We are a small maker of track-survey equipment, and metro operators buy from us. At night their crews have a few hours to measure the tunnel lining and look for cracks, now done on foot. They need a four-wheel battery trolley that drives itself along the rails, carrying a laser scanner and lit cameras. The scan must take in both rails and the lining, in bored tunnels of about 5.5 m diameter.

The crew carries the trolley down in pieces, and the survey geometry must survive that. It must also roll on a workshop floor. Nothing may connect the rails electrically, because track circuits stay live. It must stop and hold without power, yet let itself be pushed by hand.

We have an assembly hall and a small workshop. We buy from machinists, foundries, sheet-metal and welding shops, plastics moulders, printing bureaus, extruders, coaters and circuit-board assemblers.

| Need | Target or limit |
|---|---|
| Output | 20 a year |
| Ready to run, width × length × height | 1750 × 950 × 1250 mm |
| Mass | 125 kg in all; 35 kg for any carried piece |
| Gauge | 1435 mm, working from 1425 to 1445 |
| Check-rail flangeway at gauge 1435 | 41 mm wide, 40 mm deep |
| Cant; gradient | 150 mm; 3.5 % |
| Inspection speed; acceleration | 5.5 km/h; 0.5 m/s² |
| Picture smear at that speed | 0.3 mm |
| Stop from top speed, downhill, wet | 3 m |
| Battery | 48 V, 4 h at 400 W average |
| Scanner | 5 kg, 3/8-16 thread below |
| Lifting handles | 540 N each |
| Transport shock | 3 g |
| Crew's own marker at the rear | 1 kg, with a clamp for 25 mm tube, 810 mm over the rail |
| Surroundings | 0 to 35 °C, dust and spray, IP54 |
| Cost without scanner, tooling included | €30,000 |

The designer's answer:

**What the track asks**

At 125 kg, a 3.5 % grade pulls with 43 N, 0.5 m/s² takes 63 N, and rolling at 1 % adds 12 N: 118 N in all. On 150 mm of cant over rail centres 1505 apart, the sideways pull is 125 × 9.81 × 150/1505 = 122 N. Under the rail top I have a slot 41 mm wide and 40 deep. I allow myself 38 and 34.

**Rolling and steering are separate jobs**

Flanged steel wheels would guide well, but they connect the rails unless the hubs of one side are insulated, and they fix the gauge. I use plain polyurethane tyres, 216 mm in diameter and 70 wide, and guide the trolley with upright acetal rollers on the rails' inner faces.

The left pair of rollers is the datum, held against pins by 200 N springs. The right pair slides through 23 mm, on springs of 88 to 142 N. At gauge 1425 on full cant, a datum roller bears 135 N from the opposite spring and 61 N from cant. With the cant load shared alike, that is 196 N, just under its preload. Printed nylon shoes with a 1 in 4 ramp push the rollers in past crossing noses. Two hand latches draw the right pair in for setting on the rails.

Off the track the trolley stands on four 44 mm floor rollers, 34 mm below the rail top. Stainless brackets carry them. Left free, they would let the trolley roll away on a sloping floor, so a thumb screw in each bracket clamps its roller for parking. At 0.3 N m beyond the drag of the nylon patch in its thread, it presses with 0.3/(0.2 × 0.004) = 375 N, which at a friction of 0.2 holds 75 N. Its 16 mm head stays inside the 38 × 34 mm slot.

**Three pieces across the track**

A one-piece frame 1576 mm wide would be too heavy to carry. I split it into a centre body and two side beams, each of 120 × 80 × 5 box section holding two wheels.

Two M10 bolts and two dowels join each beam to the body. At 45 N m a bolt gives 45/(0.2 × 0.010) = 22.5 kN. Over half the 35 mm joint height, two bolts hold about 790 N m. The wheels of one side ask 613 N × 0.186 m = 114 N m standing, or 342 at 3 g. The bolts run in steel sleeves, so they don't crush the 4 mm sill.

**A drive that fits inside a beam**

The beam is 110 mm wide inside. A motor in line with the axle, with brake and encoder, is 147 mm long before any gearbox. I turn the drive along the beam instead, through a hollow-shaft right-angle gearbox of 16:1. From axle to encoder it takes 247 mm; with the servo drive behind it, it fits within a wheelbase of 472.

A 400 W servo gives 1.27 × 16 × 0.9 = 18.3 N m at the wheel. Two give 339 N against the 118 needed, so they run well under their rating in the closed beam. At 3000 rpm the trolley would do 7.6 km/h; the servo drives cap it at 6.5, to spare the brakes.

The gearbox rides on the axle, and a torque arm, forked over a polyurethane bush, stops it turning, so the axle's run-out doesn't strain the wheel bearings. These are two 6005s, 32 mm apart, behind a lip seal.

**Stopping on wet rails**

Spring-applied brakes of 1.3 N m give 1.3 × 16 × 2/0.108 = 385 N. With half of 110 kg on the driven tyres and friction of 0.35, wet rails pass only 190 N. From 6.5 km/h the stop takes 1.4 m with 0.1 s of delay. Running backwards, braking unloads the driven axle. With the centre of mass taken at 0.3 m I expect 155 N and 1.7 m.

Dry rails set the speed. On a downhill stop from 7.6 km/h each brake would take 137 J of its 150, and 158 at 125 kg. The servo drives are therefore set to 2550 rpm at most, which is 6.5 km/h: 158 × (6.5/7.6)² = 116 J.

A lever outside each beam frees its brake for pushing. It also opens a switch in the stop circuit, so the trolley can't drive with a brake lifted. But it stays up over centre, and 43 N of grade beats 12 N of rolling: let go on a slope, the trolley runs away. Both releases must instead spring back by themselves, held up by one grip only while someone pushes. Still to be worked out is a linkage that reaches both beams, comes apart with them for carrying and lifts both brakes with one hand.

**Where the scanner must stand**

Straight above the body, the scan plane would cut the deck and wheels. The mast's head therefore reaches forward. The mirror turns at y = -365, 21 mm ahead of the front tyres, and sees both rails.

A 70 × 60 × 4 aluminium post carries it, with a bent 8 mm strut. The head takes a turned neck, where one dowel clocks the scanner and a cone-point screw draws it down.

**Light and cameras around the lining**

Two milled half wheels stand behind the mast, one with four light bars and one with four cameras. One shared arch would put each lamp in its camera's place on the rim. The cameras' 60° views, up to 50° apart, meet from about 2.2 m out. A flash of 0.15 ms at 5.5 km/h smears the picture by 0.23 mm; continuous light would need far more battery.

**Lifting off and back on its dowels**

Mast and arches share one 20 mm base plate. It drops on a saddle above the battery, located by one dowel in a hole and one in a slot. Its leads run in channels to a single blind plug. Four dowels reach past the plug, so they enter first and serve as feet on the ground.

Each beam has one plugged harness. The battery slides in from behind and plugs itself in. A 25 mm tube at the rear takes the crew's marker.

**A shut box that still cools**

Vents would let in spray and brake dust. The bay is sealed with foam, and a membrane lets it breathe. Two fans stir the air, so that about 110 W leaves through tub and cover, at an estimated 14 K.

**Processes for twenty a year**

Eighty beam covers a year, in two hands, don't pay for moulds. They are sintered in PA12, as are the beams' and sills' caps, the pads and the shoes. The 1110 × 396 top cover is too large for that, so it is vacuum-formed ABS on one raised tool, with 2° of draft. Only the tyre gets a mould.

Frame and beams are sawn stock section, and the tub is folded 5052 sheet. Arches, brackets and base plate are milled. Axles and housings are turned, with both bearing seats of a housing in one chucking.

The main bought parts are motors, gearboxes, brakes, bearings, battery, computer, converters, cameras and scanner. The circuit boards are made to our own layout.

**Building and servicing it**

Hubs, guides and drives are built on the bench. The nut bar and the drive go in from the beam's ends before the caps close it. The frame is welded, then takes the tub, beams, electronics and saddle. The cover comes straight down, then the mast, scanner and battery. The cover's leads have 300 mm of slack, so it lifts off plugged in.

**Check against the brief**

- Output: not shown. The processes need little tooling, but the hours to build one are still to be timed.
- Size: met, 1576 × 824 × 1106 mm; about 832 long while the scanner pans.
- Mass: 110 kg by estimate, under the limit. The heaviest carried piece is the body, at an estimated 31 kg. Both are to be weighed.
- Survey geometry after carrying: not shown. The scanner's dowel has 0.05 mm of play, so its heading may shift by 0.025/27.5 = 0.9 mrad each way. The buyer must say what the survey allows; refitting is to be measured.
- Workshop floor: four rollers carry it, with 6 mm under the guide shoes; to be tested.
- Gauge and cant: to be tested at gauge 1425 on full cant. At 125 kg the datum has 4 N to spare if its two rollers share the load alike, but the scanner's overhang puts 5 × 9.81 × 150/1505 × 365/290 = 6.2 N more on the front one, which then gives. Its spring gains 200 N in 13 mm, so the 2 N too many move it 2 × 13/200 = 0.13 mm. That costs neither gauge range nor cant, and the scanner sees both rails. But the datum must hold, so its springs have to be pressed 1 mm further, for 15 N more.
- Flangeway: met at gauge 1435, 38 wide and 34 deep. Above 1438 the screws of the right-hand floor rollers, which don't follow the rail, would foul a 41 mm check rail. The buyer must say whether any stand there; if so, these rollers, their screws and the parking screws must all be drawn back within the brackets' inner faces for 1445, which is still to be worked out.
- Gradient, speed, acceleration: met; 118 N needed, against 339 N from the motors and 155 N through wet tyres, and 6.5 km/h, as capped, against 5.5.
- Smear: met for the lining, 0.23 mm. The two cameras that look at the rails work under a steady lamp; their exposure is to be tested.
- Stop: 1.4 to 1.7 m by calculation; to be tested.
- Holding, yet pushed by hand: missed; with the levers up, nothing holds the trolley on a grade.
- Battery: met when new and warm; 48 V × 40 Ah / 4 h = 480 W against 400. Not shown for an aged pack or at 0 °C: it may lose a sixth, and its maker must give the loss.
- Scanner: missed for one that has only the thread. Thread and load fit, but its foot must also have a hole for the 4 mm dowel and contacts for the plug. Still to be worked out are an adapter that keeps the heading by the thread's grip, to be tested, and a lead to its plug with slack for the pan, 180° each way.
- Handles: about 66 MPa in the rod at 540 N; panels and stays to be proof-loaded.
- Shock: to be tested.
- Marker: met; the tube's top is 853 mm over the rail.
- Rail insulation: only plastics touch the rails; to be tested.
- IP54 and heat: to be tested.
- Cost: not costed; suppliers' prices must be added up before release. Printed covers, stock sections and a single forming tool serve it.

Some weak spots stay open. At high friction a crossing nose needs about 390 N to push a right-hand guide in, and more for a left-hand one with its stiffer spring. That is above the drive's rated 339 N, so the trolley then relies on its momentum, and from a standstill it sticks. The shoes need a flatter ramp, still to be worked out. The hold of the floor rollers' parking screws is to be tested; until then the trolley must be chocked as well.

The model below lacks the brake grip, the flatter ramps, the tighter datum springs, and the adapter and lead for a scanner with only the thread. It can't be released without them.

design.py (build123d, millimetres) builds the pieces and their assembly, and ends with product, the parts list, where each made piece names the folder of its shop programs. Its other words: bodies: what moves as one, the first standing still; joins: how the copies of a body hold; joints: a tree, each at 0 in the pose drawn; stops: copies that meet at the end of a range; couples: gears, screws, belts and cables; followers: pushed along until they touch; rolls: how it runs on the floor; springs: their two ends; cables: drawn only; order: each copy with the way it comes from, and how far; show: about six seconds of the product at work; along: threaded on before the wire is fixed; yearly: how many are made in a year; spec: the ratings, loads, sizes and flows of such a product; drives: what moves each axis; tools: tool points with their payload. Part 1 of 5:

FILE: design.py
"""Rail tunnel inspection robot: a four-wheel battery trolley with a laser scanner and a lit camera arch."""

import math
from functools import cache

from build123d import *


# x runs across the track, y along it (the scanner leads at -y), z up from the floor.
# Frame, beam and mast pieces are dimensioned from that datum; a pair of sizes is from, to.
# Like any flanged vehicle it stands on its guides when off the track: the treads then clear the floor by RAIL_TOP.

# Track: standard gauge, 70 mm rail heads. Under the rail top nothing reaches further than FLANGEWAY from the gauge face: check rails leave 41.
GAUGE, GAUGE_PLAY, FLANGEWAY = 1435, 10, 38
RAIL_TOP = 34  # the legs are long enough for a wheel flange's 28 mm and 6 mm over the floor
# Wheels
WHEEL_D, WHEEL_W, WHEEL_X, AXLE_Y = 216, 71, 717, 236
AXLE_Z = RAIL_TOP + WHEEL_D / 2
RIM_D, DISH_D, HUB_Z, WEB_Z, HUB_D, RIB_W, RIBS = 200, 184, (28, 58), (42, 48), 56, 10, 6
TREAD_DRAFT, TREAD_EDGE = 0.75, 3
# Side beams
BEAM_X, BEAM_Z, BEAM_HALF, BEAM_WALL = (567, 687), (106, 186), 276, 5  # box section
HATCH_X, HATCH_HALF, END_CAP_T, END_CAP_SPIGOT = (576, 660), 112, 2.5, 4
SHELL_X, SHELL_TOP, SHELL_HALF, SHELL_WALL, NOSE = (557, 686.7), 211, 285, 3, (23, 29)
LENS_X, LENS_W, LENS_FOOT_W, LENS_Y, LENS_Z, LENS_SEAT = 635, 62, 49, 214, 135, 1.5
PANEL_X, PANEL_HALF, PANEL_T, PANEL_EDGE = (558, 669), 146, 5, 3
PANEL_SCREWS = [(x, y) for x in (580, 655) for y in (-128, 128)]
BEAM_HANDLE, BEAM_PLUG, COWL_Y, COWL_Z, COWL_T = (613, -20), (582, 85), (-195, -115), (160, 200), 20
VENT_Y, VENT_Z, COWL_PITCH, COWL_GRIP = -141, 170, 34, 11
# Foam gaskets: sheet, and the gap that it is squeezed to
BEAM_FOAM, PANEL_FOAM, DOOR_FOAM, DECK_FOAM, PAD_FOAM = (3, 2), (2, 1.5), (3, 2), (4, 3), (3, 2)
GASKET_W, BEAM_GASKET, PANEL_GASKET = 5, ((567.5, 683), 269), ((560, 667), 120)  # across, and half the length
AMPLIFIER_AT, AMPLIFIER_SIZE = (635, 74), (70, 90, 32)
NUT_BAR, COUPLING_Y, DOWEL_Y, BAR_SCREW_Y, SLEEVE_D = (15, 300, 25), (-95, 95), (-130, 130), (-50, 50), 22
COUPLING_DOWEL_L, LOCK_WASHER = 30, (10.7, 21, 2.5)  # a wedge-lock pair for M10: bore, outside, height
DOWEL_GRIP, GROOVED_GRIP = 0.04, 0.08  # press fits for ISO 2338 dowels and ISO 8740 grooved pins
DOWEL_SEAT = 8 - DOWEL_GRIP
LAMP_BOARD, LAMP_BOARD_Y, LAMP_BOARD_PITCH, LAMP_PLUG = (50, 30), 238, 40, (0, -10)
# Wheel bearings, measured outward from the beam's outer face
BRACKET_T, SPIGOT_D, FLANGE_D, FLANGE_T, HOUSING_Z = 24, 56, 82, 8, (-8, 56)
BEARING_D, JOURNAL_D, BEARING_W, BEARING_Z = 47, 25, 12, (1, 33)  # 6005: the outer rings slide into an H7 bore
JOURNAL_K6 = JOURNAL_D + 0.01  # ground
SEAL_D, SEAL_W, SEAL_Z = 30, 7, 48  # DIN 3760 30 x 47 x 7
FRAME_60, SERVO_PCD, SERVO_PILOT, SERVO_SHAFT = 60, 70, 50, 14  # 60 mm servo flange
STUB_D, STUB_END, PEG_D, PEG_END = 16, -87, 8, -36
WHEEL_KEY, STUB_KEY = (8, 7, 22, 4), (5, 5, 50, 3)  # DIN 6885: width, height, length, seat depth
E_CLIP = (12, 23, 1.3)  # DIN 6799: groove, outside, thickness
SEAT_Z = WHEEL_X + HUB_Z[0] - BEAM_X[1]
AXLE_END = WHEEL_X + HUB_Z[1] - BEAM_X[1]
CAP_D, CAP_T, AXLE_PLATE_T, PLATE_SCREW_Y, ENCODER_PCD, TETHER_T, TETHER_H = 40, 5, 10, 36, 44, 0.4, 3
# Drive train along the beam, from the axle inward
RATIO, MOTOR_X, GEARBOX_W, GEARBOX_L, MOTOR_L, BRAKE_L, BRAKE_PCD = 16, 638, 64, 100, 98, 29, 48
STUB_KEY_Z = MOTOR_X - BEAM_X[1]
HOLLOW_Z = (STUB_KEY_Z - GEARBOX_W / 2 - 0.5, STUB_KEY_Z + GEARBOX_W / 2 + 0.5)  # the gearbox's hollow shaft, on the axle
TORQUE_Y, TORQUE_ARM_T, TORQUE_PIN_L, TORQUE_BUSH = 75, 8, 35, (16, 10)
RELEASE_Z, RELEASE_D, RELEASE_SQUARE, RELEASE_HOLE, RELEASE_THROW = GEARBOX_L + MOTOR_L + 18.5, 12, 6, 16, 90
# The release switch, to its data sheet
SUB_MICROSWITCH_L = 19.8  # case length
SUB_MICROSWITCH_H = 10.2  # case height
SUB_MICROSWITCH_T = 6.4  # case thickness
SUB_MICROSWITCH_BELOW = 2.9  # mounting holes above the case's foot
SUB_MICROSWITCH_PITCH = 9.5  # between the mounting holes
SUB_MICROSWITCH_HOLE = 2.35  # mounting hole
SUB_MICROSWITCH_PX = -2.5  # plunger from the middle, along x
SUB_MICROSWITCH_PD = 2  # plunger diameter
SUB_MICROSWITCH_TX = [-8, 0.8, 8]  # terminals along x
SUB_MICROSWITCH_TERM_W = 3.2  # terminal width
SUB_MICROSWITCH_TERM_L = 6.4  # terminal length
SUB_MICROSWITCH_TERM_T = 0.5  # terminal thickness
SUB_MICROSWITCH_EYE = 1.6  # hole in the terminal, 0 for none
SUB_MICROSWITCH_FREE = 8.9  # actuator's top at rest, above the holes
PLUNGER_TRAVEL = 1  # it switches half-way
# Guides
BRACKET_HALF, BRACKET_Z, BRACKET_STEP, LEG_Y, FOOT_RELIEF = 39, (12, 197), 108, 229, (5, RAIL_TOP + 4)
STUD_Z, STUD_L, SMALL_PIN_HEAD = 181, 25, (10, 4.5)  # ISO 7379 shoulder screws, 6 across
FLOOR_ROLLER_D, FLOOR_ROLLER_Y, FLOOR_PIN, PIN_HEAD = 44, 247, 10, (13, 5.5)  # ISO 7379 shoulder screws, 8 across
PARKING_SCREW, PARKING_Z = (4, 8, 16, 9.5), 4  # DIN 464: thread, length, head; its axis, outward from the beam's face
ROLLER_RECESS = GAUGE / 2 - FLANGEWAY + FLOOR_PIN + PIN_HEAD[1] - BEAM_X[1]
GUIDE_D, GUIDE_Y, GUIDE_Z, GUIDE_PIN, GUIDE_BEARINGS, GUIDE_IN = 36, 145, (6, 28), 20, (4, 13), 13
GUIDE_X, CARRIER_FOOT = (GAUGE - GUIDE_D) / 2, GUIDE_Z[0] + PIN_HEAD[1] + GUIDE_PIN
ARM, LEG_X, LEG_R, LUG_X, LUG = 15, (GUIDE_X - 10, GUIDE_X + 6), 6, 632, (8, 14)
SHOE, SHOE_WALL, SHOE_TOP, SHOE_SCREW_Z = [(16, 14), (0, 78), (-4, 78), (-18, 14)], 6, 62, 54
BLOCK_X, BLOCK_W, BLOCK_H, LINER_T, SLIDE_PLAY = (552, LEG_X[0] - GUIDE_IN), 60, 31, 2, 0.5
BLOCK_SCREWS, BLOCK_PINS = [(x, y) for x in (577, 669) for y in (-23, 23)], [(664, y) for y in (-14, 14)]
WING_X, WING_W, WING_T, WING_SCREWS = (597, 641), 52, 5, [(x, 0) for x in (612, 626)]
BLOCK_PIN, STOP_PIN_D = (5, 16), 6
# Guide springs: wire, active coils, free and fitted length
# Each gauge spring gives 88 to 142 N, against 54 a roller on 150 mm of cant; each datum spring 200 to 400 N, so that the datum holds against both and a knock moves only the roller.
SPRING_OD, GAUGE_SPRING, DATUM_SPRING = 14.5, (1.8, 22, 112, 75), (2.5, 15, 78, 65)
LATCH_T, LATCH_L, LATCH_R, LATCH_CENTRE, LATCH_WASHER, LATCH_PIN = 8, 90, 20, (-11, -4), 1.5, 12
WAVE_WASHER, LATCH_SHIM = (6.4, 12, 0.5), (6.1, 12, 1)  # DIN 137 B, 2.6 high when free, and DIN 988: bore, outside, thickness
WAVE_H = LATCH_PIN - LATCH_WASHER - LATCH_T - LATCH_SHIM[2]
# Frame and chassis
FRAME_Z, FRAME_WALL, SILL_X, SILL_HALF, SILL_CAP_T, STRINGER_X = (111, 146), 4, (472, BEAM_X[0]), 240, 15, 170
TUBE, FRAME_MID = FRAME_Z[1] - FRAME_Z[0], sum(FRAME_Z) / 2
TUB_X, TUB_Y, TUB_TOP, TUB_T, TUB_R, TUB_CORNER_R, OVAL_EDGE = 550, 192, 236, 3, 3, 5.5, 2
CORNER_SEAM = 0.6  # of sealant, between a corner and the edges of the folded walls
CROSS_Y, FLOOR_Z = TUB_Y - TUBE / 2, FRAME_Z[1] + TUB_T
TUB_SCREWS = [(side * x, end * y) for side in (-1, 1) for end in (-1, 1) for x, y in ((525, 150), (485, 78))] + [(x, y) for x in (-330, 0, 330) for y in (-CROSS_Y, CROSS_Y)]
PILLAR_D, PILLAR_Y, SADDLE_T, SADDLE_HALF = 25, 135, 10, (185, 170)
PILLARS = [(x, y) for x in (-STRINGER_X, STRINGER_X) for y in (-PILLAR_Y, PILLAR_Y)]
SONAR_X, SONAR_Z, OVAL_X, OVAL_Z, OVAL, OVAL_SCREW, HEADLAMP_Z = (-300, 0, 300), 176, 431, 197, (128, 62, 4), 38, 203
SONARS = [(x, -1) for x in SONAR_X] + [(x, 1) for x in SONAR_X[::2]]
SONAR_L, SONAR_STUB, SONAR_PLUG = 30, 9, (15, 27, 31)  # barrel; IEC 61076-2-101 M12 stub; angled plug: diameter, length, outlet
EARTH_AT = (242, 166)
READER_AT, READER_SIZE, READER_LEAD = (0, -60), (90, 90, 28), (30, -128)  # under the floor, over the middle of the sleepers
ISOLATOR_X, CHARGER_X, BREATHER_X, FAN_AT, FAN_PITCH, FAN_LIFT = -230, 230, 340, [(-425, 115), (425, 115)], 50, 15
HOOD, HOOD_HALF, HOOD_T = [(-246, 107), (-246, 122), (-211, 160), (-TUB_Y - 0.5, 160)], 357, 1.5
HOOD_END_W, HOOD_END_TOP, HOOD_SCREW_Z, TRACK_LIGHT = 20, 140, (120, 133), (-219, 120)
RAIL_CAMERA_X, CLIP_W, CLIP_T, CLIP_Z, CLIP_L, CLIP_SCREW = 429, 30, 1.5, (112, 152), 20, (10.5, 117.5)
PLUG_Z, PLUG_HOLE, CAMERA_LEAD = 130, 18, (456, -122)  # an M12 or RJ45 plug passes
# Battery drawer, behind a door in the rear wall
BATTERY, BATTERY_Y, BATTERY_Z, BATTERY_GROOVE, BATTERY_PLUG = (300, 290, 106), -112, FLOOR_Z + 16, (6, 6, 14), (40, 14, 16, 36)  # groove: depth, from, to; plug: width, length, from, to
DOOR_HALF, DOOR_Z, DOOR_Y, DOOR_T, DOOR_LAP, RUNNER_X = 165, (158, 284), 200, 3, 12, (134, 157)
DOOR_FLANGE, DOOR_SHOULDER, BATTERY_SOCKET_X = 20, 189, -75
DOOR_BED, PIP_D, DOOR_PIPS = 1.5, 5, [(x, z) for x in (-184, 184) for z in (165, 225)]  # the sealant's thickness behind the tub's wall, and the pips that keep it
KEEPER_X, KEEPER_REACH, KEEPER_W, KEEPER_T, KEEPER_Z = 127, 26, 16, 4, BATTERY_Z + BATTERY[2] / 2
RUNNER_Y, RUNNER_PITCH, RUNNER_SINK, DOOR_SCREWS = 25, 120, 2, [(x, z) for x in (-159, 159) for z in (175, 267)]
RUNNER_SCREWS = [(x, RUNNER_Y + k * RUNNER_PITCH) for x in (-139.5, 139.5) for k in (-1, 0, 1)]
# Top cover
DECK_Z, TROUGH_Z, TROUGH_X, SHOULDER_X, SHOULDER_Z = 353, 322, (176, 196), 527, 328
COVER_X, COVER_Y, HEM_Z, NOTCH_X, COVER_T, COVER_DRAFT, COVER_EDGE = 555, 198, (197, 233), (285, 317), 3, 2, 10
POCKET_X, POCKET_HALF, POCKET_Z, LIP_W, LIP_T = 505, 88, 294, 8, 3
PAD_X, PAD_Y, PAD_W, PAD_T, PAD_Z, PAD_SCREW_X, STRIP, STRIP_PITCH = 435, 138, 56, 8, 276, (446, 503), (44, 6, 3), 9
PAD_GASKET = ((438, 515), 25)
TAPE, TAPE_GAP, LEDGE_W, LEDGE_T = (10, 6), 4, 12, 5  # the rim's foam tape, and the gap that it is squeezed to
STOP_X, STOP_PANEL, STOP_RELIEF, WHIP_TOP, BUTTON_AT, GLAND_AT = 468, 5, 34, 570, (140, 145), (125, 260)
WHIP_AT = (396, 172)  # set back until the side cameras see past the whips
HANDLE_D, HANDLE_SPAN, HANDLE_LEG, HANDLE_CRANK, HANDLE_ANGLE, HANDLE_R, HANDLE_Z = 12, 100, 20, 38, 45, 18, 313
FOOT_D, FOOT_H, FOOT_FLOOR = 20, 11, 3
STAY_X, STAY_W, STAY_T, STAY_R, STAY_NUTS = (440, 496), 130, 5, 6, [(456, y) for y in (-45, 0, 45)]
SADDLE_TOP = TROUGH_Z - COVER_T
# Mast
BASE_X, BASE_Y, BASE_FOOT, BASE_TOP, BASE_SCREWS = 73, (-189, 150), TROUGH_Z + DECK_FOAM[1], 345, [(x, y) for x in (-55, 55) for y in (-140, 132)]
BASE_DOWELS, BASE_DOWEL_L, DOWEL_MOUTH = [(-55, -112), (55, 104), (55, -112), (-55, 104)], 50, 12  # the first two locate, the others have play
DOWEL_HOLE, DOWEL_SLOT = 8.05, 1  # the second one's hole in the saddle is drawn out toward the first
SADDLE_INSERT = (8, 12, 9)  # inner thread, outer thread, length
BASE_CHANNEL = (24, 12, 11)  # channel: width, width of the lights' branch, depth
DOCK_AT, DOCK_PLUG_D, DOCK_D, DOCK_FLANGE, DOCK_PCD = (0, -75), 36, 44, (62, 3), 54
POST_W, POST_Y, POST_WALL, POST_TOP, PLUG_T = 70, (-181, -121), 4, 877, 12
POST_MID = sum(POST_Y) / 2
POST_SCREWS = [(x, POST_MID + y) for x in (-20, 20) for y in (-15, 15)]
STRUT_T, STRUT_R, KNEE_Z, STRUT_TOP_Y, STRUT_END_Y = 8, 12, 547, -316, -396
STRUT_SCREWS, CLEAT_SCREW_X, CLEAT_H = [(x, 374) for x in (-20, 20)], (-25, 0, 25), 46
HEAD_T, HEAD_END_Y, SCANNER_Y, NECK_D, NECK_H, NECK_BORE, NECK_PCD, CLAMP_Z = 12, -401, -365, 70, 30, 40, 55, 21
NECK_Z = POST_TOP + HEAD_T
ADAPTER_T, ADAPTER_L, LEAD_OFFSET, SCANNER_PLUG_D, SCANNER_SOCKET_D = 4, 18, 13.5, 8, 12
HEADING_PIN, CLAMP_SEAT, CLAMP_DRAW = (4, 20), 7, 0.4
PLUG_COLLAR, SOCKET_FOOT, SOCKET_FLOAT, HEAD_CHANNEL = (10, 2), 14, 0.5, (15, 7)
SCANNER_Z = NECK_Z + NECK_H + ADAPTER_T
SCANNER_ROWS = [(4, 82, 222), (104, 103, 230), (183, 92, 228)]  # height, width, length
SCANNER_SLOT, SCANNER_SEAM, SCANNER_CROWN, MIRROR_Z, MIRROR_D = 60, 102, 7, 136, 50
SCANNER_PORTS, SCANNER_PORT_Z, SCANNER_KEY = [(4, 12), (25, 7)], 43, (-106, 142, 6, 24)  # ports: x, diameter; key: y, z, width, height
POLE_D, POLE_WALL, POLE_Y, POLE_TOP = 25, 2, 197, 887
# Arches
ARCH_Z, ARCH_R, ARCH_T, ARCH_Y, ARCH_EDGE, SPOKE_W, SPOKES = 408, (296, 346), 20, (0, 85), 8, 52, (17, 65, 115, 163)
ARCH_HUB_D, ARCH_BORE, ARCH_PCD, HUB_CAP_T = 124, 30, 80, 10
FITTING_R, FITTING_PITCH, CHANNEL = 318, 28, (30, 12, 80, 285)  # channel: width, depth, from, to
STAND_W, STAND_TOP, WRAP_R, WRAP_T = 100, 492, (100, 272), 1.5
STAND_Y = (ARCH_Y[0] + ARCH_T, ARCH_Y[1])
STAND_SCREWS = [(x, y) for x in (-38, 38) for y in (38, 67)]
CABLE_HOLES = [(-62, 52.5), (62, 52.5), (-25, 134), (25, 134), (0, POST_MID)]
LIGHT, LIGHT_R, LIGHT_EDGE, LIGHT_POCKET, DIFFUSER, LIGHT_BOARD, LIGHT_PITCH = (178, 40, 32), 310, 1, (150, 28, 13), (158, 34, 3), (144, 26), 132
CLAMP, CLAMP_T, CLAMP_X, CLAMP_SCREW, GAP_PAD, LIGHT_PLUG = (45, 14, 9), 1.5, -64, (-80, 23), (122, 26, 1), (21, 12)  # clamp: length, leg, lip
LED_FIRST, LED_PITCH, LED_COUNT, LED_ROW, FLASH_LENS, STORE_X, STORE_WELL = 8, 10, 6, 9, (8, 6.5), 40, (37, 15, 11)
MOUNT, MOUNT_R, CAMERA, CAMERA_R, LENS_D, LENS_L = (44, 15, 50), 280, (29, 42), 288, 30, 54
HOOD_D, HOOD_L, HOOD_R = 72, 34, 368
# Electronics: centre, size
PLATE_X, PLATE_Y, PLATE_T, MOUNT_H, PLATE_NOTCH = (198, 432), (-152, 82), 3, 15, (40, -126)
PLATE_FEET = [(x, y) for x in (210, 420) for y in (-140, 70)]
PLATE_TOP = FLOOR_Z + MOUNT_H + PLATE_T
# The units leave a way behind each ultrasonic sensor, for its plug and the 10 mm that it takes to pull it.
FLOOR_UNITS = {"Battery socket": ((BATTERY_SOCKET_X, BATTERY_Y - 22), (70, 44, 60)), "Converter 24 V": ((-377, -112), (130, 72, 34)), "Converter 12 V": ((-243, -112), (74, 72, 32)),
               "Contactor": ((-235, -20), (56, 56, 62)), "Main fuse": ((-235, 65), (36, 70, 30)), "Precharge resistor": ((-256, 126), (28, 40, 15)),
               "Inertial unit": ((80, -138), (46, 36, 24)), "Safety relay": ((262, 121), (46, 70, 60)), "Stop receiver": ((350, 118), (60, 60, 30))}
PLATE_UNITS = {"Computer": ((295, -71), (145, 105, 55)), "Network switch": ((402, -80), (50, 90, 30)), "Radio": ((380, 22), (70, 70, 25))}
POWER_BOARD, CONTROL_BOARD, DISTRIBUTION_BOARD = ((-350, -15), (130, 110)), ((278, 32), (120, 92)), ((-332, 82), (110, 70))
BOARD_T, BOARD_LIFT, BOARD_MARGIN = 1.6, 8, 5

# ISO metric threads: pitch, clearance hole; socket head: diameter, height
PITCH = {2: 0.4, 3: 0.5, 4: 0.7, 5: 0.8, 6: 1, 8: 1.25, 9.525: 1.5875, 10: 1.5, 12: 1.5}
CLEAR = {3: 3.4, 4: 4.5, 5: 5.5, 6: 6.6, 8: 9, 10: 11}
HEAD = {2: (3.8, 2), 3: (5.5, 3), 4: (7, 4), 5: (8.5, 5), 6: (10, 6), 8: (13, 8)}
CLINCH = {4: (5.4, 7.9), 5: (6.4, 8.7)}  # self-clinching nuts: shank, body
WASHER, INSERT = (6.4, 12, 1.6), (4, 5, 6)  # ISO 7089 M6 and a heat-set M4 insert: bore, outside, height
X, Y, Z = Vector(1, 0, 0), Vector(0, 1, 0), Vector(0, 0, 1)
CUT, KEEP = Mode.SUBTRACT, Mode.INTERSECT
tan = lambda degrees: math.tan(math.radians(degrees))
both = lambda half: (-half, half)
about = lambda middle, size: (middle - size / 2, middle + size / 2)
level = lambda points, z: [(x, y, z) for x, y in points]


def polar(r, angle):
    return r * math.cos(math.radians(angle)), r * math.sin(math.radians(angle))


def bolt_circle(d, count=4, start=45):
    return [polar(d / 2, start + k * 360 / count) for k in range(count)]


def facing(point, way, across=None):
    """A place whose z axis points along way."""
    return Location(Plane(point, x_dir=across, z_dir=way))


def corners_of(middle, size, margin):
    return [(middle[0] + i * (size[0] / 2 - margin), middle[1] + j * (size[1] / 2 - margin)) for i in (-1, 1) for j in (-1, 1)]


def unit_screws(middle, size):
    """A large unit has four tapped holes in its base, a small one two."""
    if size[0] > 100:
        return corners_of(middle, size, size[1] // 5)
    return [(middle[0], middle[1] + y) for y in both(size[1] / 2 - 9)]


def outline(points):
    """A polygon; a third number rounds that corner."""
    area = sum(a[0] * b[1] - a[1] * b[0] for a, b in zip(points, points[1:] + points[:1]))
    with BuildSketch(mode=Mode.PRIVATE) as shape:
        Polygon(*[p[:2] for p in (points if area > 0 else points[::-1])], align=None)
        for p in points:
            if len(p) > 2 and p[2]:
                fillet(shape.vertices().sort_by_distance((p[0], p[1], 0))[0], p[2])
    return shape.sketch


def rectangle(us, vs, r=0):
    return [(us[0], vs[0], r), (us[1], vs[0], r), (us[1], vs[1], r), (us[0], vs[1], r)]


def mirrored(half):
    return half + [(-p[0], *p[1:]) for p in half[::-1]]


def prism(shape, axis, span, mode=Mode.ADD):
    """Extrudes an outline along X (drawn in y, z), Y (in x, z) or Z (in x, y)."""
    plane, way = {"X": (Plane.YZ, X), "Y": (Plane.XZ, Y), "Z": (Plane.XY, Z)}[axis]
    sketch = outline(shape) if isinstance(shape, list) else shape
    extrude(sketch.moved(Location(way * span[0]) * plane.location), amount=span[1] - span[0], dir=way, mode=mode)


def slab(xs, ys, zs, r=0, mode=Mode.ADD):
    prism(rectangle(xs, ys, r), "Z", zs, mode)


def turned(profile, mode=Mode.ADD):
    """Revolves points (diameter, z) about Z."""
    revolve(outline([(p[0] / 2, *p[1:]) for p in profile]).moved(Plane.XZ.location), Axis.Z, mode=mode)


def ring(bore, outside, z0, z1, edge=0):
    if not edge:
        return [(bore, z0), (outside, z0), (outside, z1), (bore, z1)]
    return [(bore, z0), (outside - 2 * edge, z0), (outside, z0 + edge), (outside, z1 - edge), (outside - 2 * edge, z1), (bore, z1)]


def rods(points, way, d, length, mode=Mode.ADD):
    with Locations(*[facing(p, way) for p in points]):
        Cylinder(d / 2, length, align=(Align.CENTER, Align.CENTER, Align.MIN), mode=mode)


def holes(points, way, d, depth):
    rods(points, way, d, depth, CUT)


def tapped(points, way, m, depth):
    """Blind threads: the drill goes three pitches deeper."""
    holes(points, way, m, depth)
    holes(points, way, round(m - PITCH[m], 1), depth + 3 * PITCH[m])


def counterbored(points, way, m, depth):
    holes(points, way, CLEAR[m], depth)
    holes(points, way, HEAD[m][0] + 1.5, HEAD[m][1] + 0.5)


def coned(points, way, mouth, d):
    """A 90 degree lead-in to a hole."""
    with Locations(*[facing(p, way) for p in points]):
        Cone(mouth / 2, d / 2, (mouth - d) / 2, align=(Align.CENTER, Align.CENTER, Align.MIN), mode=CUT)


def countersunk(points, way, m, depth):
    """For ISO 10642 heads."""
    holes(points, way, CLEAR[m], depth)
    coned(points, way, 2.24 * m, CLEAR[m])


def bent_section(path, t, r):
    """Sheet of thickness t on the left of a path, bent with inside radius r."""
    points = [Vector(*p) for p in path]
    normals = [Z.cross(b - a).normalized() for a, b in zip(points, points[1:])]
    near, far = [], []
    for k, p in enumerate(points):
        a, b = normals[max(k - 1, 0)], normals[min(k, len(normals) - 1)]
        turn, q = a.cross(b).Z, p + (a + b) * (t / (1 + a.dot(b)))
        radii = (0, 0) if abs(turn) < 1e-9 else (r + t, r) if turn > 0 else (r, r + t)
        near.append((p.X, p.Y, radii[0]))
        far.append((q.X, q.Y, radii[1]))
    return near + far[::-1]


def box_section(us, vs, wall, axis, span):
    prism(rectangle(us, vs), axis, span)
    prism(rectangle((us[0] + wall, us[1] - wall), (vs[0] + wall, vs[1] - wall)), axis, span, CUT)


def band(xs, half, zs, mode=Mode.ADD):
    """A gasket's frame, or its groove."""
    with BuildSketch(mode=Mode.PRIVATE) as shape:
        add(outline(rectangle(xs, both(half), GASKET_W + 3)))
        offset(amount=-GASKET_W, mode=CUT)
    prism(shape.sketch, "Z", zs, mode)


def keyseat(key, shaft_d, z, height=None, mode=CUT):
    """A round-ended key, or its seat, on the +x side of a shaft along Z."""
    with BuildSketch(mode=Mode.PRIVATE) as shape:
        with Locations((0, z)):
            SlotOverall(key[2], key[0], rotation=90)
    floor = shaft_d / 2 - key[3]
    prism(shape.sketch, "X", (floor, floor + (height or key[1])), mode)


def other_hand(piece, plane=Plane.YZ):
    with BuildPart() as part:
        add(piece)
        mirror(about=plane, mode=Mode.REPLACE)
    return part.part


def of_revolution(profile):
    with BuildPart() as part:
        turned(profile)
    return part.part


# Wheels and axles

def sector(angle, spoke, outer, inner, corner):
    """The opening between two spokes of that width, lying about +x."""
    apex, reach = spoke / 2 / math.sin(math.radians(angle / 2)), polar(2 * outer, angle / 2)
    with BuildSketch(mode=Mode.PRIVATE) as shape:
        Circle(outer)
        if inner:
            Circle(inner, mode=CUT)
        Polygon((apex, 0), (apex + reach[0], -reach[1]), (apex + reach[0], reach[1]), align=None, mode=KEEP)
        fillet([v for v in shape.vertices() if abs(v.Y) > 1e-6 or abs(v.X - apex) < 1e-6], corner)
    return shape.sketch


WHEEL_PROFILE = [(JOURNAL_D + 1, HUB_Z[0]), (DISH_D, HUB_Z[0], 1), (DISH_D, 0), (RIM_D - 1, 0), (RIM_D, 0.5), (RIM_D, WHEEL_W - 0.5), (RIM_D - 1, WHEEL_W),
                 (DISH_D, WHEEL_W), (DISH_D, HUB_Z[1], 1), (JOURNAL_D, HUB_Z[1]), (JOURNAL_D, HUB_Z[0] + 0.5)]
WHEEL_KEYWAY = JOURNAL_D / 2 + 3.3  # DIN 6885


def make_wheel_centre():
    with BuildPart() as part:
        turned(WHEEL_PROFILE)
        for k in range(RIBS):
            pocket = sector(360 / RIBS, RIB_W, DISH_D / 2 - 2, HUB_D / 2, 6.5).rotate(Axis.Z, (k + 0.5) * 360 / RIBS)
            prism(pocket, "Z", (HUB_Z[0], WEB_Z[0]), CUT)
            prism(pocket, "Z", (WEB_Z[1], HUB_Z[1]), CUT)
        slab((0, WHEEL_KEYWAY), both(WHEEL_KEY[0] / 2), HUB_Z, mode=CUT)
    return part.part


def make_tyre():
    edge_d = WHEEL_D - WHEEL_W * tan(TREAD_DRAFT)
    return of_revolution([(RIM_D, 0.5), (edge_d, 0.5, TREAD_EDGE), (WHEEL_D, WHEEL_W / 2), (edge_d, WHEEL_W - 0.5, TREAD_EDGE), (RIM_D, WHEEL_W - 0.5)])


COLLAR_Z = BEARING_Z[1] + BEARING_W


def axle_profile(tail, stock):
    """Tail, circlip groove (DIN 471), bearing journals, seal collar with its lead-in, wheel seat; stock is left for grinding."""
    groove, journal, collar, seat = BEARING_Z[0], JOURNAL_K6 + stock, SEAL_D + stock, JOURNAL_D - 0.04
    return [*tail, (JOURNAL_D - 1, -3), (journal, -2.5 + stock / 2),
            (journal, groove - 1.3), (23.9, groove - 1.3), (23.9, groove), (journal, groove), (journal, COLLAR_Z), (SEAL_D - 2.6, COLLAR_Z), (collar, COLLAR_Z + 3.5 * (1 + stock / 2.6)),
            (collar, SEAT_Z), (seat, SEAT_Z), (seat, AXLE_END - 1), (seat - 1, AXLE_END - 0.5), (0, AXLE_END - 0.5)]


WHEEL_KEY_Z, AXLE_THREAD = (SEAT_Z + AXLE_END) / 2, 18
CLIP_GROOVE = (HOLLOW_Z[0] - E_CLIP[2] - 0.15, HOLLOW_Z[0] - 0.1)


def make_drive_axle(stock=0):
    """The gearbox rides on its stub, between a shoulder and an E-clip; the stub's long lead-in picks the gearbox up off the beam's floor."""
    stub, (g0, g1) = STUB_D - 0.04, CLIP_GROOVE
    tail = [(0, STUB_END), (stub - 4, STUB_END), (stub, STUB_END + 2), (stub, g0), (E_CLIP[0], g0), (E_CLIP[0], g1), (stub, g1), (stub, HOLLOW_Z[1]), (JOURNAL_D - 1, HOLLOW_Z[1])]
    with BuildPart() as part:
        turned(axle_profile(tail, stock))
        keyseat(WHEEL_KEY, JOURNAL_D, WHEEL_KEY_Z)
        keyseat(STUB_KEY, STUB_D, STUB_KEY_Z)
        tapped([(0, 0, AXLE_END - 0.5)], -Z, 8, AXLE_THREAD)
    return part.part


def make_idle_axle(stock=0):
    peg = PEG_D - 0.04
    with BuildPart() as part:
        turned(axle_profile([(0, PEG_END), (peg - 1, PEG_END), (peg, PEG_END + 0.5), (peg, -3)], stock))
        keyseat(WHEEL_KEY, JOURNAL_D, WHEEL_KEY_Z)
        tapped([(0, 0, AXLE_END - 0.5)], -Z, 8, AXLE_THREAD)
    return part.part


def housing_profile():
    """Spigot and flange outside; circlip groove (DIN 472), bearing bore, shoulder and seal bore inside."""
    (z0, z1), groove, shoulder, spigot, face = HOUSING_Z, BEARING_Z[0], COLLAR_Z, SPIGOT_D - 0.05, BRACKET_T + FLANGE_T
    z0 += 0.2
    return [(BEARING_D + 1, z0), (spigot - 1, z0), (spigot, z0 + 0.5), (spigot, BRACKET_T), (FLANGE_D, BRACKET_T), (FLANGE_D, face - 0.5), (FLANGE_D - 1, face),
            (SPIGOT_D, face), (SPIGOT_D, z1 - 1), (SPIGOT_D - 2, z1), (BEARING_D + 1, z1), (BEARING_D, z1 - 0.8), (BEARING_D, SEAL_Z), (41, SEAL_Z), (41, shoulder),
            (BEARING_D, shoulder), (BEARING_D, groove), (49.5, groove), (49.5, groove - 1.85), (BEARING_D, groove - 1.85), (BEARING_D, z0 + 0.5)]


def make_bearing_housing():
    with BuildPart() as part:
        turned(housing_profile())
        holes(level(bolt_circle(SERVO_PCD), BRACKET_T), Z, CLEAR[6], FLANGE_T)
    return part.part


def make_bearing_spacer():
    return of_revolution(ring(JOURNAL_D + 0.2, 30, 0, BEARING_Z[1] - BEARING_Z[0] - BEARING_W, 0.3))


def make_outer_spacer():
    """Shuts both outer rings in between the housing's shoulder and its circlip."""
    return of_revolution(ring(41, BEARING_D - 0.1, 0, BEARING_Z[1] - BEARING_Z[0] - BEARING_W - 0.1, 0.3))


def make_wheel_cap():
    return of_revolution(ring(CLEAR[8], CAP_D, 0, CAP_T, 1))


def make_axle_plate():
    """Lies in the beam, held by one screw until the bearing housing's spigot centres it; takes the housing screws, and at the rear the encoder's tether."""
    with BuildPart() as part:
        slab((-FRAME_60 / 2 - 2, PLATE_SCREW_Y + 6), both(FRAME_60 / 2 + 0.5), (0, AXLE_PLATE_T), 4)
        holes([(0, 0, 0)], Z, SPIGOT_D + 0.1, -HOUSING_Z[0] - BEAM_WALL + 0.2)
        holes([(0, 0, 0)], Z, JOURNAL_D, AXLE_PLATE_T)
        holes(level(bolt_circle(SERVO_PCD), 0), Z, 6, AXLE_PLATE_T)
        holes(level(bolt_circle(ENCODER_PCD, 2, 0), 0), Z, 3, AXLE_PLATE_T)
        holes([(PLATE_SCREW_Y, 0, 0)], Z, 4, AXLE_PLATE_T)
    return part.part


def make_torque_arm():
    """Screwed to the gearbox; its fork slides over a hard polyurethane bush, so that the drive follows the axle's run-out.
    Its lower edge is set flush with the gearbox's underside. The other slot lets the E-clip in"""
    half, reach, drop, bush = FRAME_60 / 2, AXLE_Y - TORQUE_Y, FRAME_MID - AXLE_Z, TORQUE_BUSH[0]
    with BuildPart() as part:
        prism([(-half, -half, 3), (half, -half), (reach + 10, drop - bush, 3), (reach + 10, drop + bush, 3), (half, half, 20), (-half, half, 3)], "Z", (0, TORQUE_ARM_T))
        slab((-2 * half, 16), both(16), (0, TORQUE_ARM_T), 15.9, CUT)
        slab((reach - bush / 2 - 2, reach + 2 * bush), about(drop, bush), (0, TORQUE_ARM_T), 7, CUT)
        prism([(reach + 5, drop - bush / 2), (reach + 10, drop - bush / 2 - 2), (reach + 10, drop + bush / 2 + 2), (reach + 5, drop + bush / 2)], "Z", (0, TORQUE_ARM_T), CUT)
        holes(level(bolt_circle(SERVO_PCD), 0), Z, CLEAR[5], TORQUE_ARM_T)
    return part.part


RELEASE_X = (35, 43, 64)  # from the motor's axis: the brake's boss, the end of its spindle, the lever's face
RELEASE_FLAT = RELEASE_D / 2 - PLUNGER_TRAVEL + 0.1


def make_release_lever():
    """On the brake's cam, outside the beam between the wheels. It lies level to run; stood upright it frees the wheel, so that the robot can be pushed.
    Level, a flat on its hub leaves the release switch closed; raised, the round hub presses it open, and the safety relay can't be reset"""
    boss, spindle, face = RELEASE_X
    with BuildPart() as part:
        turned(ring(CLEAR[3], RELEASE_D, boss + 1, face, 0.5))
        for side in both(1):
            slab(sorted((side * RELEASE_FLAT, side * RELEASE_D)), both(RELEASE_D), (boss, spindle - 1.5), mode=CUT)
        slab((-9, 40), both(7), (face - 8, face), 6.5)
        holes([(0, 0, boss)], Z, CLEAR[3], face - boss)
        slab(both(RELEASE_SQUARE / 2 + 0.1), both(RELEASE_SQUARE / 2 + 0.1), (boss, spindle), mode=CUT)
    return part.part


# Guides

def make_guide_bracket_a():
    """Front right and rear left; its origin is on the axle, at the beam's face."""
    half, leg, roller = BRACKET_HALF, AXLE_Y - LEG_Y, (AXLE_Y - FLOOR_ROLLER_Y, FLOOR_ROLLER_D / 2 - AXLE_Z, 0)
    foot, top, step = BRACKET_Z[0] - AXLE_Z, BRACKET_Z[1] - AXLE_Z, BRACKET_STEP - AXLE_Z
    with BuildPart() as part:
        prism([(-half, foot, 3), (leg, foot, 3), (leg, step, 9), (half, step, 3), (half, top, 12), (-half, top, 22)], "Z", (0, BRACKET_T))
        slab((-half + 11, leg - 9), (foot + 44, step - 8), (0, BRACKET_T), 7, CUT)
        slab(both(half), (foot, FOOT_RELIEF[1] - AXLE_Z), (BRACKET_T - FOOT_RELIEF[0], BRACKET_T), mode=CUT)  # clears the rail at 1425 gauge
        holes([(0, 0, 0)], Z, SPIGOT_D, BRACKET_T)
        holes(level(bolt_circle(SERVO_PCD), 0), Z, CLEAR[6], BRACKET_T)
        holes([roller], Z, FLOOR_ROLLER_D + 3, ROLLER_RECESS)  # keeps the roller and its pin inside the flangeway
        holes([roller], Z, 6, BRACKET_T)
        holes([(-half, roller[1], PARKING_Z)], X, PARKING_SCREW[0], half + roller[0])  # thread of the parking screw, which bears on the roller's tread
        tapped([(half, STUD_Z - AXLE_Z, BRACKET_T / 2)], -X, 5, 11)
    return part.part


def make_guide_bracket_b():
    return other_hand(make_guide_bracket_a())


def make_floor_roller():
    """Seat for a 608 bearing, 0.08 tight; should it creep, the roller stays captive between bearing and bracket."""
    return of_revolution([(19, 0), (FLOOR_ROLLER_D - 3, 0), (FLOOR_ROLLER_D, 1.5), (FLOOR_ROLLER_D, 10.5), (FLOOR_ROLLER_D - 3, 12), (23, 12), (21.92, 11.5), (21.92, 2), (19, 2)])


def make_guide_roller():
    """Two 608 bearings, 0.08 tight, shut its rib in between them. Its face reaches 26 under the rail top, and the pin's head is sunk in it."""
    height, seat = GUIDE_Z[1] - GUIDE_Z[0], 21.92
    rib = [z - CARRIER_FOOT + GUIDE_Z[1] for z in (GUIDE_BEARINGS[0] + 7, GUIDE_BEARINGS[1])]
    return of_revolution([(seat + 1, 0), (GUIDE_D - 4, 0), (GUIDE_D, 2), (GUIDE_D, height - 2), (GUIDE_D - 4, height), (seat + 1, height), (seat, height - 0.5),
                          (seat, rib[1]), (19, rib[1]), (19, rib[0]), (seat, rib[0]), (seat, 0.5)])


BLOCK_TOP = BEAM_Z[0] - LINER_T
BLOCK_FOOT, ARM_TOP = BLOCK_TOP - BLOCK_H, BLOCK_TOP - SLIDE_PLAY / 2
ARM_UNDER = ARM_TOP - ARM
SPRING_SEAT, SPRING_Z = LUG_X - DATUM_SPRING[3], (BLOCK_FOOT + ARM_UNDER) / 2
STOP_PIN_X = [LUG_X + LUG[0] + STOP_PIN_D / 2 + play for play in (0, GAUGE_PLAY)]  # left: the datum, at gauge; right: the outer stop
LATCH_X = BLOCK_X[0] - GAUGE_PLAY - LATCH_R - LATCH_CENTRE[0] - 0.2


def make_guide_carrier(stock=0):
    """Slides in acetal on four ground faces, for which stock is left; the spring pushes the lug out against a pin. The leg is the inner stop."""
    (x0, x1), tail, sides = LEG_X, LATCH_X - 9, both(ARM / 2 + stock)
    with BuildPart() as part:
        prism([(x0, CARRIER_FOOT), (x1, CARRIER_FOOT), (x1, ARM_TOP, 3), (tail, ARM_TOP, 2), (tail, ARM_UNDER, 2), (LUG_X, ARM_UNDER), (LUG_X, ARM_UNDER - LUG[1]),
               (LUG_X + LUG[0], ARM_UNDER - LUG[1]), (LUG_X + LUG[0], ARM_UNDER), (x0, ARM_UNDER, LEG_R)], "Y", sides)
        if stock:
            slab((tail + 2, x1 - 3), sides, (ARM_TOP, ARM_TOP + stock))
            slab((tail + 2, x0 - LEG_R), sides, (ARM_UNDER - stock, ARM_UNDER))
        tapped([(GUIDE_X, 0, CARRIER_FOOT)], Z, 6, 13)
        holes([(x0, 0, SHOE_SCREW_Z)], X, 5, x1 - x0)
        slab((WING_X[0] - 0.3, WING_X[1] + 0.3), both(ARM), (ARM_TOP - WING_T + stock, ARM_TOP + stock), mode=CUT)
        holes(level([(LATCH_X, 0), *WING_SCREWS], ARM_UNDER - stock), Z, 5, ARM + 2 * stock)
    return part.part


def make_guide_wing():
    """Let into the carrier's arm. A blow on the shoe, 70 mm below, twists the arm; the wing's tips take that, between block and liner"""
    with BuildPart() as part:
        slab(WING_X, both(WING_W / 2), (ARM_TOP - WING_T, ARM_TOP), 5)
        countersunk(level(WING_SCREWS, ARM_TOP), -Z, 5, WING_T)
    return part.part


def make_guide_shoe():
    """Stands 2 mm behind the roller's face, with the carrier's leg in its socket: the screw only keeps it on. A step in the floor meets its keel.
    A crossing's nose meets its ramp, 1 in 4, and pushes the carrier in against the 88 N spring: with 170 N at a friction of 0.2 in the slide and 0.3 on the ramp,
    with 390 N at 0.3 and 0.4"""
    plan, (waist, tip) = [(GUIDE_X + x, y) for x, y in SHOE], (SHOE[0][1], SHOE[1][1])
    with BuildPart() as part:
        prism(plan + [(x, -y) for x, y in plan[::-1]], "Z", (GUIDE_Z[0], SHOE_TOP))
        prism(mirrored([(waist, GUIDE_Z[0]), (tip, GUIDE_Z[0] + 8), (tip, CARRIER_FOOT), (waist, SHOE_TOP)]), "X", about(GUIDE_X, 2 * GUIDE_D), KEEP)
        slab(about(GUIDE_X, 2 * GUIDE_D), both(waist), (0, GUIDE_Z[1] + 0.8), mode=CUT)
        holes([(GUIDE_X, 0, 0)], Z, GUIDE_D + 2, GUIDE_Z[1] + 0.8)
        holes([(GUIDE_X, 0, 0)], Z, 13, CARRIER_FOOT)
        top = (CARRIER_FOOT, SHOE_TOP)
        slab((LEG_X[0], LEG_X[1] + 0.3), both(ARM / 2 + 0.2), top, mode=CUT)
        for xs in ((BLOCK_X[1], LEG_X[0] - SHOE_WALL), (LEG_X[1] + SHOE_WALL, WHEEL_X)):
            slab(xs, both(tip), top, mode=CUT)
        for ys in ((-tip, -waist), (waist, tip)):  # clears the wheel
            slab((LEG_X[1], WHEEL_X), ys, top, mode=CUT)
        holes([(LEG_X[0], 0, SHOE_SCREW_Z)], -X, CLEAR[5], SHOE_WALL)
    return part.part


def make_guide_latch():
    """An eccentric on the carrier's tail. Half a turn, at 30 N, draws the roller 22 mm in to set the robot on the rails; it rests on its heel, past centre"""
    (x, y), edge = LATCH_CENTRE, LATCH_R + LATCH_CENTRE[0]
    with BuildPart() as part:
        with BuildSketch():
            with Locations(LATCH_CENTRE):
                Circle(LATCH_R)
            add(outline([(edge, y), (edge, LATCH_L, 7), (-edge, LATCH_L, 7), (-edge, 30, 12), (x - LATCH_R, 12, 1), (x - LATCH_R, y)]))
        extrude(amount=LATCH_T)
        holes([(0, 0, 0)], Z, 6.1, LATCH_T)
    return part.part


def guide_layer(zs):
    slab(BLOCK_X, both(BLOCK_W / 2), zs, 3)
    holes(level(BLOCK_SCREWS, zs[0]), Z, CLEAR[5], zs[1] - zs[0])


def make_guide_block():
    zs, wide, floor = (BLOCK_FOOT, BLOCK_TOP), both((ARM + SLIDE_PLAY) / 2), BLOCK_TOP - ARM - SLIDE_PLAY
    with BuildPart() as part:
        guide_layer(zs)
        slab(BLOCK_X, wide, (floor, BLOCK_TOP), mode=CUT)
        slab((WING_X[0] - GUIDE_IN - 1, WING_X[1] + GAUGE_PLAY + 1), both(WING_W / 2 + 1), (BLOCK_TOP - WING_T - SLIDE_PLAY, BLOCK_TOP), 5.5, CUT)
        slab((BLOCK_X[1] - LEG_R - 1, BLOCK_X[1] + 9), wide, (floor - LEG_R, BLOCK_TOP), 4.3, CUT)  # for the carrier's fillet
        slab((SPRING_SEAT, STOP_PIN_X[1] + 7), wide, zs, 4.3, CUT)
        slab((SPRING_SEAT, SPRING_SEAT + 9), both(ARM / 2 + 4.5), zs, 4.3, CUT)  # a relief, so that the spring seats on a flat face
        holes([(x, -BLOCK_W / 2, SPRING_Z) for x in STOP_PIN_X], Y, STOP_PIN_D - GROOVED_GRIP, BLOCK_W)
        holes(level(BLOCK_PINS, BLOCK_FOOT), Z, BLOCK_PIN[0] - GROOVED_GRIP, BLOCK_H)
    return part.part


def make_guide_liner():
    """Keeps the carrier off the beam's paint"""
    with BuildPart() as part:
        guide_layer((BLOCK_TOP, BEAM_Z[0]))
        holes(level(BLOCK_PINS, BLOCK_TOP), Z, BLOCK_PIN[0] + 0.5, LINER_T)
    return part.part


def make_guide_plate():
    """Shuts the spring in, and spreads the screws' load over the acetal"""
    with BuildPart() as part:
        guide_layer((BLOCK_FOOT - LINER_T, BLOCK_FOOT))
    return part.part


def coil(wire, coils, free, fitted):
    return of_revolution(ring(SPRING_OD - 2 * wire, SPRING_OD, 0, fitted))


def make_gauge_spring():
    return coil(*GAUGE_SPRING)


def make_datum_spring():
    return coil(*DATUM_SPRING)


# Side beams

COWL_SCREW_Y = about(VENT_Y, COWL_PITCH)

def make_beam_tube_right():
    (x0, x1), (z0, z1) = BEAM_X, BEAM_Z
    with BuildPart() as part:
        box_section(BEAM_X, BEAM_Z, BEAM_WALL, "Y", both(BEAM_HALF))
        slab(HATCH_X, both(HATCH_HALF), (z1 - BEAM_WALL, z1), 10, CUT)
        for end in (-1, 1):
            holes([(x1, end * AXLE_Y, AXLE_Z)], -X, SPIGOT_D, BEAM_WALL)
            holes([(x1, end * AXLE_Y + u, AXLE_Z + v) for u, v in bolt_circle(SERVO_PCD)], -X, CLEAR[6], BEAM_WALL)
            countersunk([(x1, end * (AXLE_Y - PLATE_SCREW_Y), AXLE_Z)], -X, 4, BEAM_WALL)
            holes([(x, end * GUIDE_Y + y, z0) for x, y in BLOCK_SCREWS], Z, 5, BEAM_WALL)
            holes([(x, end * GUIDE_Y + y, z0) for x, y in BLOCK_PINS], Z, BLOCK_PIN[0] + 0.1, BEAM_WALL)
            holes([(LENS_X + x, end * LAMP_BOARD_Y, z1) for x in both(LAMP_BOARD_PITCH / 2)], -Z, 3, BEAM_WALL)
        holes(level(PANEL_SCREWS, z1), -Z, 5, BEAM_WALL)
        holes(level(unit_screws(AMPLIFIER_AT, AMPLIFIER_SIZE), z0), Z, CLEAR[4], BEAM_WALL)
        holes([(x1, y, VENT_Z) for y in COWL_SCREW_Y], -X, 4, BEAM_WALL)
        holes([(x1, VENT_Y, VENT_Z)], -X, 12.3, BEAM_WALL)
        holes([(x1, RELEASE_Z - AXLE_Y, AXLE_Z)], -X, RELEASE_HOLE, BEAM_WALL)
        holes([(x0, y, FRAME_MID) for y in COUPLING_Y], X, CLEAR[10], BEAM_WALL)
        holes([(x0, y, FRAME_MID) for y in DOWEL_Y], X, 8.2, BEAM_WALL)
        countersunk([(x0, y, FRAME_MID) for y in BAR_SCREW_Y], X, 4, BEAM_WALL)
    return part.part


def make_beam_tube_left():
    return other_hand(make_beam_tube_right())


def make_nut_bar():
    """Lies in the beam and takes the two coupling bolts, their dowels and the torque arm's pin."""
    with BuildPart() as part:
        slab((0, NUT_BAR[0]), both(NUT_BAR[1] / 2), both(NUT_BAR[2] / 2))
        holes([(0, y, 0) for y in COUPLING_Y], X, 10, NUT_BAR[0])
        holes([(0, y, 0) for y in DOWEL_Y + both(TORQUE_Y)], X, DOWEL_SEAT, NUT_BAR[0])
        holes([(0, y, 0) for y in BAR_SCREW_Y], X, 4, NUT_BAR[0])
    return part.part


def make_beam_cap():
    """Shuts an end of the tube, bedded in sealant"""
    bore = [(span[1] - span[0]) / 2 - BEAM_WALL - 0.2 for span in (BEAM_X, BEAM_Z)]
    with BuildPart() as part:
        slab(both(bore[0] + 1.5), both(bore[1] + 2.5), (0, END_CAP_T), 1)
        slab(both(bore[0]), both(bore[1]), (-END_CAP_SPIGOT, 0), 0.5)
        chamfer(part.edges().group_by(Axis.Z)[0], 0.4)
        slab(both(bore[0] - 2.5), both(bore[1] - 2.5), (-END_CAP_SPIGOT, 0), 2, CUT)
    return part.part


def make_vent_cowl_right():
    """Keeps the wheel's spray off the beam's breather; it is open below, and forked round the bracket's stud."""
    x0, x1 = BEAM_X[1], BEAM_X[1] + COWL_T
    with BuildPart() as part:
        prism(rectangle(COWL_Y, COWL_Z, 5), "X", (x0, x1))
        chamfer(part.edges().group_by(Axis.X)[-1], 1)
        slab(about(x0 + BRACKET_T / 2, SMALL_PIN_HEAD[0] + 1), (COWL_Y[0], BRACKET_HALF - AXLE_Y + STUD_L + SMALL_PIN_HEAD[1] + 1), COWL_Z, mode=CUT)
        prism(rectangle(about(VENT_Y, 20), (COWL_Z[0] - 20, VENT_Z + 20), 9), "X", (x0, x1 - 3), CUT)
        holes([(x0, y, VENT_Z) for y in COWL_SCREW_Y], X, CLEAR[4], COWL_T)
        holes([(x0 + COWL_GRIP, y, VENT_Z) for y in COWL_SCREW_Y], X, 8.5, COWL_T)
    return part.part


def make_vent_cowl_left():
    return other_hand(make_vent_cowl_right())


def make_beam_gasket():
    """Between the tube's top and the ledge in its covers"""
    with BuildPart() as part:
        band(*BEAM_GASKET, (BEAM_Z[1], BEAM_Z[1] + BEAM_FOAM[0]))
    return part.part


def make_panel_gasket():
    """In the groove under a beam's panel"""
    with BuildPart() as part:
        band(*PANEL_GASKET, (SHELL_TOP + PANEL_FOAM[1] - PANEL_FOAM[0], SHELL_TOP + PANEL_FOAM[1]))
    return part.part


def nose_section(grow, foot=BEAM_Z[0], end=-0.05):
    """The beam cover from the side, grown outward."""
    ease = grow * tan(22.5)
    return [(-SHELL_HALF - grow, foot), (end, foot), (end, SHELL_TOP + grow), (-SHELL_HALF + NOSE[0] - ease, SHELL_TOP + grow), (-SHELL_HALF - grow, SHELL_TOP - NOSE[1] + ease)]


def lens_patch(grow, inside, outside):
    """The part of the nose's skin that the lens takes, between two depths."""
    foot, top = LENS_FOOT_W / 2 + grow, LENS_W / 2 + grow
    with BuildPart(mode=Mode.PRIVATE) as part:
        prism([(LENS_X - foot, LENS_Z - grow, 8 + grow), (LENS_X + foot, LENS_Z - grow, 8 + grow), (LENS_X + top, SHELL_TOP - NOSE[1] - 8), (LENS_X + top, SHELL_TOP + 9),
               (LENS_X - top, SHELL_TOP + 9), (LENS_X - top, SHELL_TOP - NOSE[1] - 8)], "Y", (-SHELL_HALF - 9, 0))
        slab(about(LENS_X, 2 * top + 0.02), (-SHELL_HALF - 30, -LENS_Y + grow), (0, DECK_Z), 8 + grow, KEEP)
        prism(nose_section(outside), "X", SHELL_X, KEEP)
        prism(nose_section(inside), "X", SHELL_X, CUT)
    return part.part


def make_beam_cover_a():
    """Front right and rear left; the two halves of a beam meet under its panel, in a bead of sealant."""
    (x0, x1), wall, tube_top, (gasket_x, gasket_half) = SHELL_X, SHELL_WALL, BEAM_Z[1], BEAM_GASKET
    with BuildPart(mode=Mode.PRIVATE) as ledge:  # presses on the gasket
        prism(nose_section(-LENS_SEAT - 0.1), "X", (x0 + 1, x1 - 1))
        slab(SHELL_X, both(SHELL_HALF), (tube_top + BEAM_FOAM[1], tube_top + BEAM_FOAM[1] + wall), mode=KEEP)
        slab((gasket_x[0] + GASKET_W + 2, gasket_x[1] - GASKET_W - 2), both(gasket_half - GASKET_W - 2), (0, SHELL_TOP), 3, CUT)
    with BuildPart() as part:
        prism(nose_section(0), "X", SHELL_X)
        fillet([e for e in part.edges() if e.center().Z > BEAM_Z[0] + 1 and e.center().Y < -1], 1.5)
        prism(nose_section(-wall, BEAM_Z[0] - 1, 1), "X", (x0 + wall, x1 - wall), CUT)
        slab((x1 - wall, x1), (-BEAM_HALF - 0.5, 1), BEAM_Z, mode=CUT)
        slab((x0, x0 + wall), (-SILL_HALF - SILL_CAP_T - 1, 1), (BEAM_Z[0], FRAME_Z[1] + 1), mode=CUT)
        bosses = level([p for p in PANEL_SCREWS if p[1] < 0], tube_top)
        rods(bosses, Z, 14, SHELL_TOP - tube_top - 1)
        holes(bosses, Z, CLEAR[5], SHELL_TOP - tube_top)
        slab((x0 + 9, HATCH_X[1]), (-HATCH_HALF, 20), (SHELL_TOP - wall, SHELL_TOP), 10, CUT)
        add(lens_patch(0.2, -LENS_SEAT, 2), mode=CUT)
        add(lens_patch(-5, -wall - 1, 2), mode=CUT)
        add(ledge.part)
    return part.part


def make_beam_cover_b():
    return other_hand(make_beam_cover_a(), Plane.XZ)


def make_amber_lens():
    with BuildPart() as part:
        add(lens_patch(0, -LENS_SEAT, 1))
    return part.part


def make_beam_panel_right():
    (x0, x1), top = PANEL_X, SHELL_TOP + PANEL_T
    with BuildPart() as part:
        prism([(x0, -PANEL_HALF, 4), (x1, -PANEL_HALF, 16), (x1, PANEL_HALF, 16), (x0, PANEL_HALF, 4)], "Z", (SHELL_TOP, top))
        chamfer(part.edges().group_by(Axis.Z)[-1], PANEL_EDGE)
        band(*PANEL_GASKET, (SHELL_TOP, SHELL_TOP + PANEL_FOAM[1]), CUT)
        countersunk(level(PANEL_SCREWS, top), -Z, 5, PANEL_T)
        holes([(BEAM_HANDLE[0], BEAM_HANDLE[1] + y, top) for y in both(HANDLE_SPAN / 2)], -Z, CLEAR[6], PANEL_T)
        holes([(*BEAM_PLUG, top)], -Z, 18.3, PANEL_T)
    return part.part


def make_beam_panel_left():
    return other_hand(make_beam_panel_right())


HANDLE_THREAD = 12
